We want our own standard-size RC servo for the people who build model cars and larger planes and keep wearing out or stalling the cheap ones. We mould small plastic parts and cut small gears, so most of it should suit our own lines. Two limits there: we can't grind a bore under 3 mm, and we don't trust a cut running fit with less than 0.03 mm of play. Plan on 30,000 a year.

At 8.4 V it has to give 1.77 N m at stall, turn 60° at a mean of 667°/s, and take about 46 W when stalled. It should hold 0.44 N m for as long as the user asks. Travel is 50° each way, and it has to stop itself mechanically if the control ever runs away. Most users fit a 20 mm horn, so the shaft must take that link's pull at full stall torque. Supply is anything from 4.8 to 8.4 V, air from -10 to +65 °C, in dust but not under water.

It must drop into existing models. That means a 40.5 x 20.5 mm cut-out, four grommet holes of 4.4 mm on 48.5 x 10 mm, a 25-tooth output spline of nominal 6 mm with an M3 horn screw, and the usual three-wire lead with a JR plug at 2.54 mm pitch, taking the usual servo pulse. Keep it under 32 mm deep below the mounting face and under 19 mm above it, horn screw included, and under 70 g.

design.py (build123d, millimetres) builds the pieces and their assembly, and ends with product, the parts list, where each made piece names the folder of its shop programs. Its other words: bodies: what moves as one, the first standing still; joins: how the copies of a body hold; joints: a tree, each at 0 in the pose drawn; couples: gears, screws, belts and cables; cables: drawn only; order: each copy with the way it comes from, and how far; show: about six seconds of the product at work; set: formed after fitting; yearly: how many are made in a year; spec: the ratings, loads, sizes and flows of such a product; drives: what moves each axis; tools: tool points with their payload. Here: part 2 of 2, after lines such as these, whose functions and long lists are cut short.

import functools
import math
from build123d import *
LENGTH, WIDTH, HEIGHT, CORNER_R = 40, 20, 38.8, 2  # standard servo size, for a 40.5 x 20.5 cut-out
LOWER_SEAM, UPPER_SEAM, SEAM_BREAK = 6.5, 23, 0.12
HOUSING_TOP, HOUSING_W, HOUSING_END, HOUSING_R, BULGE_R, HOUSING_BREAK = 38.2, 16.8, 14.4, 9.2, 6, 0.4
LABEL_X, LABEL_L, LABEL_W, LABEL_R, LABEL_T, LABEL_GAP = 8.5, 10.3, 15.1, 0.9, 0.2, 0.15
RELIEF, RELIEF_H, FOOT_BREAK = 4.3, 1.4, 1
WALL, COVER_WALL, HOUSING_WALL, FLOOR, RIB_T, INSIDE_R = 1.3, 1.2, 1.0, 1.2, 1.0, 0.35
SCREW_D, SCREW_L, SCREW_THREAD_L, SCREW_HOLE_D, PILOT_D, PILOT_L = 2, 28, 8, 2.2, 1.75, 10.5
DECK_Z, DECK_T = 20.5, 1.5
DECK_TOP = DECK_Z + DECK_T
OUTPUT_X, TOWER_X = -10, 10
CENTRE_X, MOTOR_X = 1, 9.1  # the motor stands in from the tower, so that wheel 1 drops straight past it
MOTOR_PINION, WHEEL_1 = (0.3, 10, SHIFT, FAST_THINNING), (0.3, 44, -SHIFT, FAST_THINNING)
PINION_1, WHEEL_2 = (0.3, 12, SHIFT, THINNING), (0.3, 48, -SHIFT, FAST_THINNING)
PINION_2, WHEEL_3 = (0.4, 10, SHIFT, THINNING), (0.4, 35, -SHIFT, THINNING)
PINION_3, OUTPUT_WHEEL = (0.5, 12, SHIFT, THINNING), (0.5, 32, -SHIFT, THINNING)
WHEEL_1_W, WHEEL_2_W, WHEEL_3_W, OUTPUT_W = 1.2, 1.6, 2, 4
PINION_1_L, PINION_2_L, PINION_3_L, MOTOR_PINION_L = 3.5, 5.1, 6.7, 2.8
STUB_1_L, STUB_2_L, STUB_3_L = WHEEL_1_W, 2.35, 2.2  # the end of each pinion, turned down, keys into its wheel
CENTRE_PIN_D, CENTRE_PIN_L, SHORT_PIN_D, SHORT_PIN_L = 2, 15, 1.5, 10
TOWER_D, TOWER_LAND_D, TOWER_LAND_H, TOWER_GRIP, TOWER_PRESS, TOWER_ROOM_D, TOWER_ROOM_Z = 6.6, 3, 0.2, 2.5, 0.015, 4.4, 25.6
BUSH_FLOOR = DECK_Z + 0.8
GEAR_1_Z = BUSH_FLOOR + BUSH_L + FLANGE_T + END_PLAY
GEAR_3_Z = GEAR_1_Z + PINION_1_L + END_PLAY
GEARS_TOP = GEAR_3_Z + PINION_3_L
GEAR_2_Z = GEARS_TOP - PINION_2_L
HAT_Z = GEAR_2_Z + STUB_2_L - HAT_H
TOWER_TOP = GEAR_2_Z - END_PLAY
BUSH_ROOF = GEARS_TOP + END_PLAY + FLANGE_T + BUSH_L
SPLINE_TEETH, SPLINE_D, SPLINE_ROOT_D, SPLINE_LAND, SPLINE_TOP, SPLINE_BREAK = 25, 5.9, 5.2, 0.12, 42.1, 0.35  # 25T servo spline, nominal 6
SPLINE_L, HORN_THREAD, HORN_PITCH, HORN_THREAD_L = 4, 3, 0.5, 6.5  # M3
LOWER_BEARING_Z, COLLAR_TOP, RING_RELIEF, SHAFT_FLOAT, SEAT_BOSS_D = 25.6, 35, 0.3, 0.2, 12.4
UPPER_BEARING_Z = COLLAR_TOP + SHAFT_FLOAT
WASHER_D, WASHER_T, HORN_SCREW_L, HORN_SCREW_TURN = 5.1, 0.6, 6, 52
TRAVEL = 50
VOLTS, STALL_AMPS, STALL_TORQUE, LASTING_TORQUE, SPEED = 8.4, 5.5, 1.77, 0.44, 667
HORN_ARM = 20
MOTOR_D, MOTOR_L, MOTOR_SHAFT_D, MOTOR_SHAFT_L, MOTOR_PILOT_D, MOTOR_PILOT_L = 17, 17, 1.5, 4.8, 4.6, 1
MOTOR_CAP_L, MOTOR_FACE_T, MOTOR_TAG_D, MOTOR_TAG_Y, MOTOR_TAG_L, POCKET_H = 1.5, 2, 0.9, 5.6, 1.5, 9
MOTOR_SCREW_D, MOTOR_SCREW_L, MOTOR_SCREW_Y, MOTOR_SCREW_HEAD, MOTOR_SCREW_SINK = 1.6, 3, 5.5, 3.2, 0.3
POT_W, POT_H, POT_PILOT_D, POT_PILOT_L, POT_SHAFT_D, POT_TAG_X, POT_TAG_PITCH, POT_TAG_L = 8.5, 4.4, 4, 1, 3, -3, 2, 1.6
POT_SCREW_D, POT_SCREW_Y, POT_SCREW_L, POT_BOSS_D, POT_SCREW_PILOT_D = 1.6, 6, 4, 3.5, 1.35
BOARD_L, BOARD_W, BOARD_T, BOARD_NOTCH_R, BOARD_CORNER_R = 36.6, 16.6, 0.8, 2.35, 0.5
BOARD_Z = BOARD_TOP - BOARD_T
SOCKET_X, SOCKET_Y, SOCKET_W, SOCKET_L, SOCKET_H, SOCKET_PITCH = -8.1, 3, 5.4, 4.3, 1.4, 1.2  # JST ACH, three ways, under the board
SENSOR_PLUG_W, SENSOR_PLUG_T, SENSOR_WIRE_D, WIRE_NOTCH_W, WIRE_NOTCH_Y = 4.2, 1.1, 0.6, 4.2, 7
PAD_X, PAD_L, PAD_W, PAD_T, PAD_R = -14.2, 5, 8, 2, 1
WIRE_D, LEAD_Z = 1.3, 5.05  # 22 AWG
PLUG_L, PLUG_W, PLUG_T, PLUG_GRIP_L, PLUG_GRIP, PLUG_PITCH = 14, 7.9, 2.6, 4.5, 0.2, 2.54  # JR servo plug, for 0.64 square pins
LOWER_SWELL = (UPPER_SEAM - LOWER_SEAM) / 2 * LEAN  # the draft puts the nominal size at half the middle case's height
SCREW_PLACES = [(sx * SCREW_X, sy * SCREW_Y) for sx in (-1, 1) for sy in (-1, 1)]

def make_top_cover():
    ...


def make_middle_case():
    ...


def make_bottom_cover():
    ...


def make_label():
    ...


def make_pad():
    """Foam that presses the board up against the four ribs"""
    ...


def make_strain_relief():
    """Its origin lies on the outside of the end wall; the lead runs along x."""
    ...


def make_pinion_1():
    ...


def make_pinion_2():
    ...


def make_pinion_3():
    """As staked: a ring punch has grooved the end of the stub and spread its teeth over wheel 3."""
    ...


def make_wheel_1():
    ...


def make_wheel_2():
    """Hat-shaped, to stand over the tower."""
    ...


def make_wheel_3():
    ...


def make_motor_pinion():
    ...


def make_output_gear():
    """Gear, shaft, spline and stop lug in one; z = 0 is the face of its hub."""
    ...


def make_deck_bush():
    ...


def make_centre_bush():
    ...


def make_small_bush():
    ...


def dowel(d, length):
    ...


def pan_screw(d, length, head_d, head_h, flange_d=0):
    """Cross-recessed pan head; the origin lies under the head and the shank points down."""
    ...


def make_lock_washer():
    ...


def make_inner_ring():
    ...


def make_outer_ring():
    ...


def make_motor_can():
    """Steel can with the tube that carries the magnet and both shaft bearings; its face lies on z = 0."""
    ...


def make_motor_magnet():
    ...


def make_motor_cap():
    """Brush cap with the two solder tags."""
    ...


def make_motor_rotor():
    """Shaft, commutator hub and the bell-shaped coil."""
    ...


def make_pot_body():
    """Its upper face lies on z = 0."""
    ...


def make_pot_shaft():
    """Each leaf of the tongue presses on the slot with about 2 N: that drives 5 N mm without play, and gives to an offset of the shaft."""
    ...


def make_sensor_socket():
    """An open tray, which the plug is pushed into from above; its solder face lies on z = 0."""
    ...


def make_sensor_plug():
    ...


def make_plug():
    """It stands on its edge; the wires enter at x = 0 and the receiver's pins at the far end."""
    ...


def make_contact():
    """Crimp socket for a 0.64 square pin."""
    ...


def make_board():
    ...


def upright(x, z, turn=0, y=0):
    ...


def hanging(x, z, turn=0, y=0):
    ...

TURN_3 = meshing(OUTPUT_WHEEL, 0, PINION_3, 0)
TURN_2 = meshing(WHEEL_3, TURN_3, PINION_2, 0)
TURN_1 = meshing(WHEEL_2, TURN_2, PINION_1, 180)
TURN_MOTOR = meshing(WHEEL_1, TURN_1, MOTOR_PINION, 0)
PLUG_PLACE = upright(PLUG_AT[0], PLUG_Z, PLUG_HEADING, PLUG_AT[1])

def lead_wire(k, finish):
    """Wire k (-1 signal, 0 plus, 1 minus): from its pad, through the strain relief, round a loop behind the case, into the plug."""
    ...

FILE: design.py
def pot_wire(k, finish):
    """Wire k (-1 minus, 0 wiper, 1 plus): from its tag, down through the notch in the board's edge, into the plug; it is long enough to hang clear of the case."""
    x, z, bend = SOCKET_X - k * SOCKET_PITCH, BOARD_Z - SOCKET_H + SENSOR_PLUG_T / 2, 3.2 * SENSOR_WIRE_D
    rise_y, tag_z = BOARD_W / 2 - 0.2, DECK_Z - POT_H - POT_TAG_L
    way = [([OUTPUT_X + POT_TAG_X, k * POT_TAG_PITCH, tag_z], [0, 0, -1]),
           ([x - 1, 2 + k * POT_TAG_PITCH, tag_z - 4.5], [0.5, 1, -0.2]),
           ([x, rise_y, LOWER_SEAM - 0.5], [0, 0, -1]),
           ([x, rise_y, z + bend], [0, 0, -1]),
           ([x, rise_y - bend, z], [0, -1, 0]),
           ([x, SOCKET_Y + SOCKET_L / 2 - 1, z], [0, -1, 0])]
    return {"d": SENSOR_WIRE_D, "finish": finish, "through": [["case", at, along] for at, along in way]}


if __name__ == "__main__":
    case_screw, motor_screw = pan_screw(SCREW_D, SCREW_L, 3.5, 1.3), pan_screw(MOTOR_SCREW_D, MOTOR_SCREW_L, MOTOR_SCREW_HEAD, 1.3)
    pot_screw = pan_screw(POT_SCREW_D, POT_SCREW_L, 3, 1.3, flange_d=4.6)
    inner_ring, outer_ring, contact = make_inner_ring(), make_outer_ring(), make_contact()
    assembly = Compound(children=[
        Location() * make_middle_case(),  # Middle case-1
        Location() * make_top_cover(),  # Top cover-1
        Location() * make_bottom_cover(),  # Bottom cover-1
        *[hanging(x, RELIEF_H, 0, y) * case_screw for x, y in SCREW_PLACES],  # Case screw
        upright(LABEL_X, HOUSING_TOP - LABEL_T) * make_label(),  # Label-1
        upright(CENTRE_X, BUSH_FLOOR) * make_deck_bush(),  # Deck bush-1
        hanging(CENTRE_X, BUSH_ROOF) * make_centre_bush(),  # Centre bush-1
        hanging(TOWER_X, BUSH_ROOF) * make_small_bush(),  # Small bush-1
        upright(CENTRE_X, BUSH_FLOOR) * dowel(CENTRE_PIN_D, CENTRE_PIN_L),  # Centre pin-1
        upright(TOWER_X, TOWER_TOP - TOWER_GRIP) * dowel(SHORT_PIN_D, SHORT_PIN_L),  # Short pin-1
        upright(MOTOR_X, DECK_Z) * make_motor_can(),  # Motor can-1
        upright(MOTOR_X, DECK_Z) * make_motor_magnet(),  # Motor magnet-1
        upright(MOTOR_X, DECK_Z) * make_motor_cap(),  # Motor brush cap-1
        upright(MOTOR_X, DECK_Z) * make_motor_rotor(),  # Motor rotor-1
        *[upright(MOTOR_X, DECK_TOP - MOTOR_SCREW_SINK, 0, s * MOTOR_SCREW_Y) * motor_screw for s in (-1, 1)],  # Motor screw
        upright(MOTOR_X, DECK_Z + MOTOR_SHAFT_L - MOTOR_PINION_L, TURN_MOTOR) * make_motor_pinion(),  # Motor pinion-1
        upright(CENTRE_X, GEAR_1_Z, TURN_1) * make_wheel_1(),  # Wheel 1-1
        upright(CENTRE_X, GEAR_1_Z, TURN_1) * make_pinion_1(),  # Pinion 1-1
        upright(TOWER_X, HAT_Z, TURN_2) * make_wheel_2(),  # Wheel 2-1
        upright(TOWER_X, GEAR_2_Z, TURN_2) * make_pinion_2(),  # Pinion 2-1
        hanging(CENTRE_X, GEARS_TOP - STUB_3_L + WHEEL_3_W, TURN_3) * make_wheel_3(),  # Wheel 3-1
        hanging(CENTRE_X, GEARS_TOP, TURN_3) * make_pinion_3(),  # Pinion 3-1
        upright(OUTPUT_X, LOWER_BEARING_Z) * make_output_gear(),  # Output gear-1
        *[upright(OUTPUT_X, z) * inner_ring for z in (LOWER_BEARING_Z, UPPER_BEARING_Z)],  # Bearing inner ring
        *[upright(OUTPUT_X, z) * outer_ring for z in (LOWER_BEARING_Z, UPPER_BEARING_Z)],  # Bearing outer ring
        upright(OUTPUT_X, SPLINE_TOP) * make_lock_washer(),  # Lock washer-1
        upright(OUTPUT_X, SPLINE_TOP + WASHER_T, HORN_SCREW_TURN) * pan_screw(HORN_THREAD, HORN_SCREW_L, 5.5, 2),  # Horn screw-1
        upright(OUTPUT_X, DECK_Z) * make_pot_body(),  # Potentiometer body-1
        upright(OUTPUT_X, DECK_Z) * make_pot_shaft(),  # Potentiometer shaft-1
        *[hanging(OUTPUT_X, DECK_Z - POT_H, 0, s * POT_SCREW_Y) * pot_screw for s in (-1, 1)],  # Clamp screw
        upright(0, BOARD_Z) * make_board(),  # Control board-1
        hanging(SOCKET_X, BOARD_Z, 0, SOCKET_Y) * make_sensor_socket(),  # Sensor socket-1
        hanging(SOCKET_X, BOARD_Z, 0, SOCKET_Y) * make_sensor_plug(),  # Sensor plug-1
        upright(PAD_X, FLOOR) * make_pad(),  # Foam pad-1
        upright(-LENGTH / 2 - LOWER_SWELL, LEAD_Z) * make_strain_relief(),  # Strain relief-1
        PLUG_PLACE * make_plug(),  # Plug housing-1
        *[PLUG_PLACE * Pos(0, 0, k * PLUG_PITCH) * contact for k in (-1, 0, 1)],  # Plug contact
    ])

MOTOR = "coreless DC motor 17 x 17, shaft 1.5, 8.4 V, 24000 rpm, 18 mN m and 5.5 A at stall"
POT = "servo potentiometer 5k linear, 8.5 mm, 220 degrees, with a locating pip, acetal shaft 3 with a slit tongue"
GREASE = "lithium grease NLGI 2 with EP additive, plastic-safe, -30 to 130 C"
BEARING = "ball bearing MR106, 6 x 10 x 2.5"
PLUG = "JR servo plug for DC power and signal, 8.4 V, 3 crimp sockets, 2.54 mm pitch"
CASE, GEAR_STEEL, BRASS = "PBT-GF30", "case-hardening steel 16MnCr5", "brass C360"
UP, DOWN = [0, 0, 1], [0, 0, -1]


def thread(male, d, pitch, z0, z1, y=0):
    return {"male": male, "d": d, "pitch": pitch, "from": [0, y, z0], "to": [0, y, z1]}


def hardened_pin(d, length, grams):
    return {"bought": f"hardened dowel pin {d} x {length}, ground to h5", "material": "hardened steel, 60 HRC", "finish": "ground steel", "grams": grams}


def spindle(name, x, z):
    return {"name": name, "type": "hinge", "on": "case", "moves": name, "at": [x, 0, z], "axis": UP}


def mesh(follows, drive, pinion, wheel, between):
    return {"follows": follows, "drive": drive, "ratio": -wheel[1] / pinion[1], "between": between}


def copies(name, count):
    return [f"{name}-{k + 1}" for k in range(count)]


product = {
    "name": "Standard-size coreless digital servo",
    "yearly": 30000,
    "pieces": {
        "Top cover": {"folder": "top_cover", "material": CASE, "finish": "black plastic"},
        "Middle case": {"folder": "middle_case", "material": CASE, "finish": "black plastic"},
        "Bottom cover": {"folder": "bottom_cover", "material": CASE, "finish": "black plastic"},
        "Label": {"folder": "label", "material": "PET", "finish": "#343434 plastic"},
        "Foam pad": {"folder": "foam_pad", "material": "foam", "finish": "dark grey foam"},
        "Strain relief": {"folder": "strain_relief", "material": "TPE", "finish": "black rubber"},
        "Output gear": {"folder": "output_gear", "material": GEAR_STEEL, "finish": "blackened steel",
                        "threads": [thread(False, HORN_THREAD, HORN_PITCH, SPLINE_TOP - LOWER_BEARING_Z, SPLINE_TOP - LOWER_BEARING_Z - HORN_THREAD_L)]},
        "Wheel 3": {"folder": "wheel_3", "material": GEAR_STEEL, "finish": "steel"},
        "Pinion 3": {"folder": "pinion_3", "material": GEAR_STEEL, "finish": "steel", "set": True},
        "Wheel 2": {"folder": "wheel_2", "material": GEAR_STEEL, "finish": "steel"},
        "Pinion 2": {"folder": "pinion_2", "material": GEAR_STEEL, "finish": "steel"},
        "Wheel 1": {"folder": "wheel_1", "material": BRASS, "finish": "brass"},
        "Pinion 1": {"folder": "pinion_1", "material": GEAR_STEEL, "finish": "steel"},
        "Motor pinion": {"folder": "motor_pinion", "material": BRASS, "finish": "brass"},
        "Deck bush": {"folder": "deck_bush", "material": BRASS, "finish": "brass"},
        "Centre bush": {"folder": "centre_bush", "material": BRASS, "finish": "brass"},
        "Small bush": {"folder": "small_bush", "material": BRASS, "finish": "brass"},
        "Control board": {"folder": "control_board", "material": "FR4", "finish": "green plastic"},
        "Centre pin": hardened_pin(CENTRE_PIN_D, CENTRE_PIN_L, 0.37),
        "Short pin": hardened_pin(SHORT_PIN_D, SHORT_PIN_L, 0.14),
        "Bearing inner ring": {"bought": BEARING, "material": "bearing steel", "finish": "steel", "grams": 0.3},
        "Bearing outer ring": {"bought": BEARING, "material": "bearing steel", "finish": "steel", "grams": 0.3},
        "Motor can": {"bought": MOTOR, "material": "steel, nickel plated", "finish": "nickel", "grams": 8.5,
                      "threads": [thread(False, MOTOR_SCREW_D, 0.35, 0, -MOTOR_FACE_T, s * MOTOR_SCREW_Y) for s in (-1, 1)]},
        "Motor magnet": {"bought": MOTOR, "material": "neodymium magnet", "finish": "dark grey steel", "grams": 8},
        "Motor brush cap": {"bought": MOTOR, "material": "PBT with brass tags", "finish": "#d8d2c0 plastic", "grams": 0.7},
        "Motor rotor": {"bought": MOTOR, "material": "copper coil on a steel shaft", "finish": "copper", "grams": 3},
        "Potentiometer body": {"bought": POT, "material": "PBT with brass tags", "finish": "#24456e plastic", "grams": 0.8},
        "Potentiometer shaft": {"bought": POT, "material": "acetal (POM)", "finish": "black plastic", "grams": 0.1},
        "Sensor socket": {"bought": "JST ACH header BM03B-ACHSS, 3 ways, 1.2 mm pitch", "material": "LCP with brass contacts", "finish": "#e6dfc8 plastic", "grams": 0.03},
        "Sensor plug": {"bought": "JST ACH plug ACHR-03V-S with 3 crimp sockets", "material": "PBT with bronze contacts", "finish": "white plastic", "grams": 0.03},
        "Plug housing": {"bought": PLUG, "material": "PA6", "finish": "black plastic", "grams": 0.25},
        "Plug contact": {"bought": PLUG, "material": "phosphor bronze", "finish": "gold", "grams": 0.08},
        "Case screw": {"bought": "thread-forming pan head screw for plastics 2 x 28, cross recess", "material": "steel", "finish": "nickel", "grams": 0.75,
                       "threads": [thread(True, SCREW_D, -0.6, SCREW_THREAD_L - SCREW_L, -SCREW_L)]},
        "Clamp screw": {"bought": "thread-forming washer head screw for plastics 1.6 x 4, cross recess", "material": "steel", "finish": "nickel", "grams": 0.15,
                        "threads": [thread(True, POT_SCREW_D, -0.5, 0, -POT_SCREW_L)]},
        "Motor screw": {"bought": "ISO7045 M1.6x3"},  # fitted with thread-locking compound
        "Horn screw": {"bought": "pan head screw M3 x 6, JIS B 1111, cross recess, black", "material": "steel", "finish": "blackened steel", "grams": 0.6,
                       "threads": [thread(True, HORN_THREAD, HORN_PITCH, 0, -HORN_SCREW_L)]},
        "Lock washer": {"bought": "light spring lock washer M3, GB 859, 3.1 x 5.1 x 0.6, black", "material": "spring steel", "finish": "blackened steel", "grams": 0.07},
    },
    "bodies": {
        "case": ["Middle case-1"],
        # The potentiometer's shaft is keyed to the output gear by its tongue, whose two leaves spring against the slot.
        "output": ["Output gear-1", "Bearing outer ring-1", "Bearing inner ring-2", "Lock washer-1", "Horn screw-1", "Potentiometer shaft-1"],
        "gear 3": ["Pinion 3-1", "Wheel 3-1"],
        "gear 2": ["Pinion 2-1", "Wheel 2-1"],
        "gear 1": ["Pinion 1-1", "Wheel 1-1"],
        "rotor": ["Motor rotor-1", "Motor pinion-1"],
    },
    "joins": [
        ["Deck bush-1", "Middle case-1", "press"], ["Centre bush-1", "Top cover-1", "press"], ["Small bush-1", "Top cover-1", "press"],
        ["Centre pin-1", "Deck bush-1", "press"], ["Short pin-1", "Middle case-1", "press"],
        ["Motor pinion-1", "Motor rotor-1", "press"],
        ["Pinion 1-1", "Wheel 1-1", "press"], ["Pinion 2-1", "Wheel 2-1", "press"], ["Pinion 3-1", "Wheel 3-1", "stake"],
        ["Bearing inner ring-1", "Middle case-1", "press"], ["Bearing outer ring-2", "Top cover-1", "press"],
        ["Motor can-1", "Middle case-1", "glue"],  # heat-conducting silicone, between the can and the three walls round it
        ["Motor brush cap-1", "Control board-1", "solder"], ["Sensor socket-1", "Control board-1", "solder"], ["Sensor plug-1", "Sensor socket-1", "press"],
        ["Label-1", "Top cover-1", "glue"], ["Foam pad-1", "Bottom cover-1", "glue"],
    ],
    "joints": [
        {**spindle("output", OUTPUT_X, UPPER_BEARING_Z), "range": [-TRAVEL, TRAVEL]},
        spindle("gear 3", CENTRE_X, GEAR_3_Z), spindle("gear 2", TOWER_X, GEAR_2_Z), spindle("gear 1", CENTRE_X, GEAR_1_Z), spindle("rotor", MOTOR_X, DECK_Z),
    ],
    "couples": [
        mesh("gear 3", "output", PINION_3, OUTPUT_WHEEL, ["Pinion 3-1", "Output gear-1"]),
        mesh("gear 2", "gear 3", PINION_2, WHEEL_3, ["Pinion 2-1", "Wheel 3-1"]),
        mesh("gear 1", "gear 2", PINION_1, WHEEL_2, ["Pinion 1-1", "Wheel 2-1"]),
        mesh("rotor", "gear 1", MOTOR_PINION, WHEEL_1, ["Motor pinion-1", "Wheel 1-1"]),
    ],
    # 24000 rpm / 164.3 is 877 degrees a second; with 0.02 s to run up, 60 degrees take under 0.09 s, and speed is that mean.
    # The greased train passes 0.76, and 0.64 at the worst: 18 mN m x 164.3 x 0.64 is 1.89 N m at stall, and 1.81 after the loss in lead and board.
    # The lasting torque takes 0.82 A to hold (1.1 W, with the ripple at 78 kHz); lifting it takes 1.28 A and lowering it 0.38 A, 1.4 W in turn.
    # At 35 K/W from coil to air, and with the copper's rise, the coil stands at 70 and 86 C in air of 25 C; it bears 125.
    "drives": [{"joint": "output", "by": ["Motor can-1", "Motor rotor-1"], "rated": LASTING_TORQUE, "peak": STALL_TORQUE, "speed": SPEED, "brake": False}],
    "tools": [{"on": "Output gear-1", "at": [OUTPUT_X, 0, SPLINE_TOP], "payload_kg": round(1000 * LASTING_TORQUE / HORN_ARM / 9.81, 1)}],

    # Supply: 4.8 to 8.4 V from the receiver, 5.5 A at stall, through the plug and the red and black 22 AWG wires to J1 and the 7 A fuse F1.
    # 3.3 V, 10 mA: from regulator U2, for controller U1, amplifier U5 and the potentiometer.
    # Motor: H-bridge Q1 to Q4 (20 V, over 15 A); U3 and U4 drive all four gates both ways, from U1's timer at 78 kHz with dead time.
    # Its tags are soldered into the board at M1. U1 reads its current (shunt R1, U5), its heat (thermistor R2) and the supply (R3, R4).
    # Potentiometer: three wires to the keyed plug at J2, the wiper to an analogue input of U1. Command: the orange wire, J1 to a timer input of U1.
    # There is no brake and no stop button: cutting the supply stops the drive.
    "cables": [lead_wire(-1, "orange plastic"), lead_wire(0, "red plastic"), lead_wire(1, "black plastic"),
               pot_wire(-1, "black plastic"), pot_wire(0, "white plastic"), pot_wire(1, "red plastic")],
    "order": [
        {"put": ["Middle case-1"]},
        {"group": "pin", "steps": [{"put": ["Deck bush-1"]}, {"put": ["Centre pin-1"], "from": UP, "travel": 5}]},
        {"put": ["@pin"], "from": UP, "travel": 10},
        {"put": ["Short pin-1"], "from": UP, "travel": 10},
        # The motor's maker presses the pinion on before the brush cap, while the shaft can be supported from behind
        {"group": "motor", "steps": [{"put": ["Motor can-1", "Motor magnet-1", "Motor brush cap-1", "Motor rotor-1"]}, {"put": ["Motor pinion-1"], "from": UP, "travel": 6}]},
        {"put": ["@motor"], "from": DOWN, "travel": 25},
        {"put": copies("Motor screw", 2), "from": UP, "travel": 16},
        {"put": ["Potentiometer body-1", "Potentiometer shaft-1"], "from": DOWN, "travel": 30},
        {"put": copies("Clamp screw", 2), "from": DOWN, "travel": 20},
        # The lead is soldered on first, with its plug and relief already on it. The board goes onto its pegs and the motor's tags, which are
        # soldered from below; the potentiometer's lead is laid into the notch and plugged in from below.
        {"group": "board", "steps": [{"put": ["Control board-1"]}, {"put": ["Sensor socket-1"], "from": DOWN, "travel": 3}]},
        {"put": ["@board"], "from": DOWN, "travel": 8},
        {"put": ["Sensor plug-1"], "from": DOWN, "travel": 4},
        # Each gear gets grease in its bore, on its end faces and on its teeth as it goes on, 0.15 g in all; it also keeps the steel from rusting.
        {"group": "first gear", "steps": [{"put": ["Wheel 1-1"]}, {"put": ["Pinion 1-1"], "from": UP, "travel": 5}]},
        {"put": ["@first gear"], "from": UP, "travel": 15, "grease": GREASE},
        {"group": "second gear", "steps": [{"put": ["Wheel 2-1"]}, {"put": ["Pinion 2-1"], "from": UP, "travel": 5}]},
        {"put": ["@second gear"], "from": UP, "travel": 15, "grease": GREASE},
        # Each bearing is pressed home by the ring that the plastic holds.
        {"put": ["Bearing inner ring-1", "Bearing outer ring-1"], "from": UP, "travel": 12},
        # The potentiometer is centred first, and the lug points at the lead's end.
        {"put": ["Output gear-1"], "from": UP, "travel": 15, "grease": GREASE},
        {"group": "third gear", "steps": [{"put": ["Wheel 3-1"]}, {"put": ["Pinion 3-1"], "from": DOWN, "travel": 5}]},
        {"put": ["@third gear"], "from": UP, "travel": 18, "grease": GREASE},
        {"group": "cover", "steps": [{"put": ["Top cover-1"]}, {"put": ["Centre bush-1", "Small bush-1"], "from": DOWN, "travel": 16},
                                     {"put": ["Bearing inner ring-2", "Bearing outer ring-2"], "from": DOWN, "travel": 16}]},
        {"put": ["@cover"], "from": UP, "travel": 22},
        {"put": ["Strain relief-1"], "from": DOWN, "travel": 8},
        {"put": ["Plug housing-1", *copies("Plug contact", 3)], "from": UP, "travel": 45},
        {"group": "bottom", "steps": [{"put": ["Bottom cover-1"]}, {"put": ["Foam pad-1"], "from": UP, "travel": 8}]},
        {"put": ["@bottom"], "from": DOWN, "travel": 10},
        {"put": copies("Case screw", 4), "from": DOWN, "travel": 30},
        {"put": ["Label-1", "Lock washer-1"], "from": UP, "travel": 8},
        {"put": ["Horn screw-1"], "from": UP, "travel": 8},
    ],
    "show": [{"move": {"output": TRAVEL}, "seconds": 1.2}, {"move": {"output": -TRAVEL}, "seconds": 2}, {"move": {"output": TRAVEL / 2}, "seconds": 1},
             {"move": {"output": -TRAVEL / 2}, "seconds": 0.8}, {"move": {"output": 0}, "seconds": 1}],
    # The watts are those at stall, which the coil bears for about a second from cold. U1 sums the coil's heat from the measured current, on top
    # of the thermistor's reading, and holds the current back from 110 C on; the fuse parts a short. Its firmware is left out
    "spec": {"grams": 60, "volts": VOLTS, "watts": round(VOLTS * STALL_AMPS), "mates": [["Output gear-1", "M3"]],
             "loads": [{"joint": "output", "newton_metres": STALL_TORQUE},
                       {"on": "Output gear-1", "newtons": round(1000 * STALL_TORQUE / HORN_ARM), "way": [0, 1, 0], "at": [OUTPUT_X, 0, SPLINE_TOP - 1]}]},
}
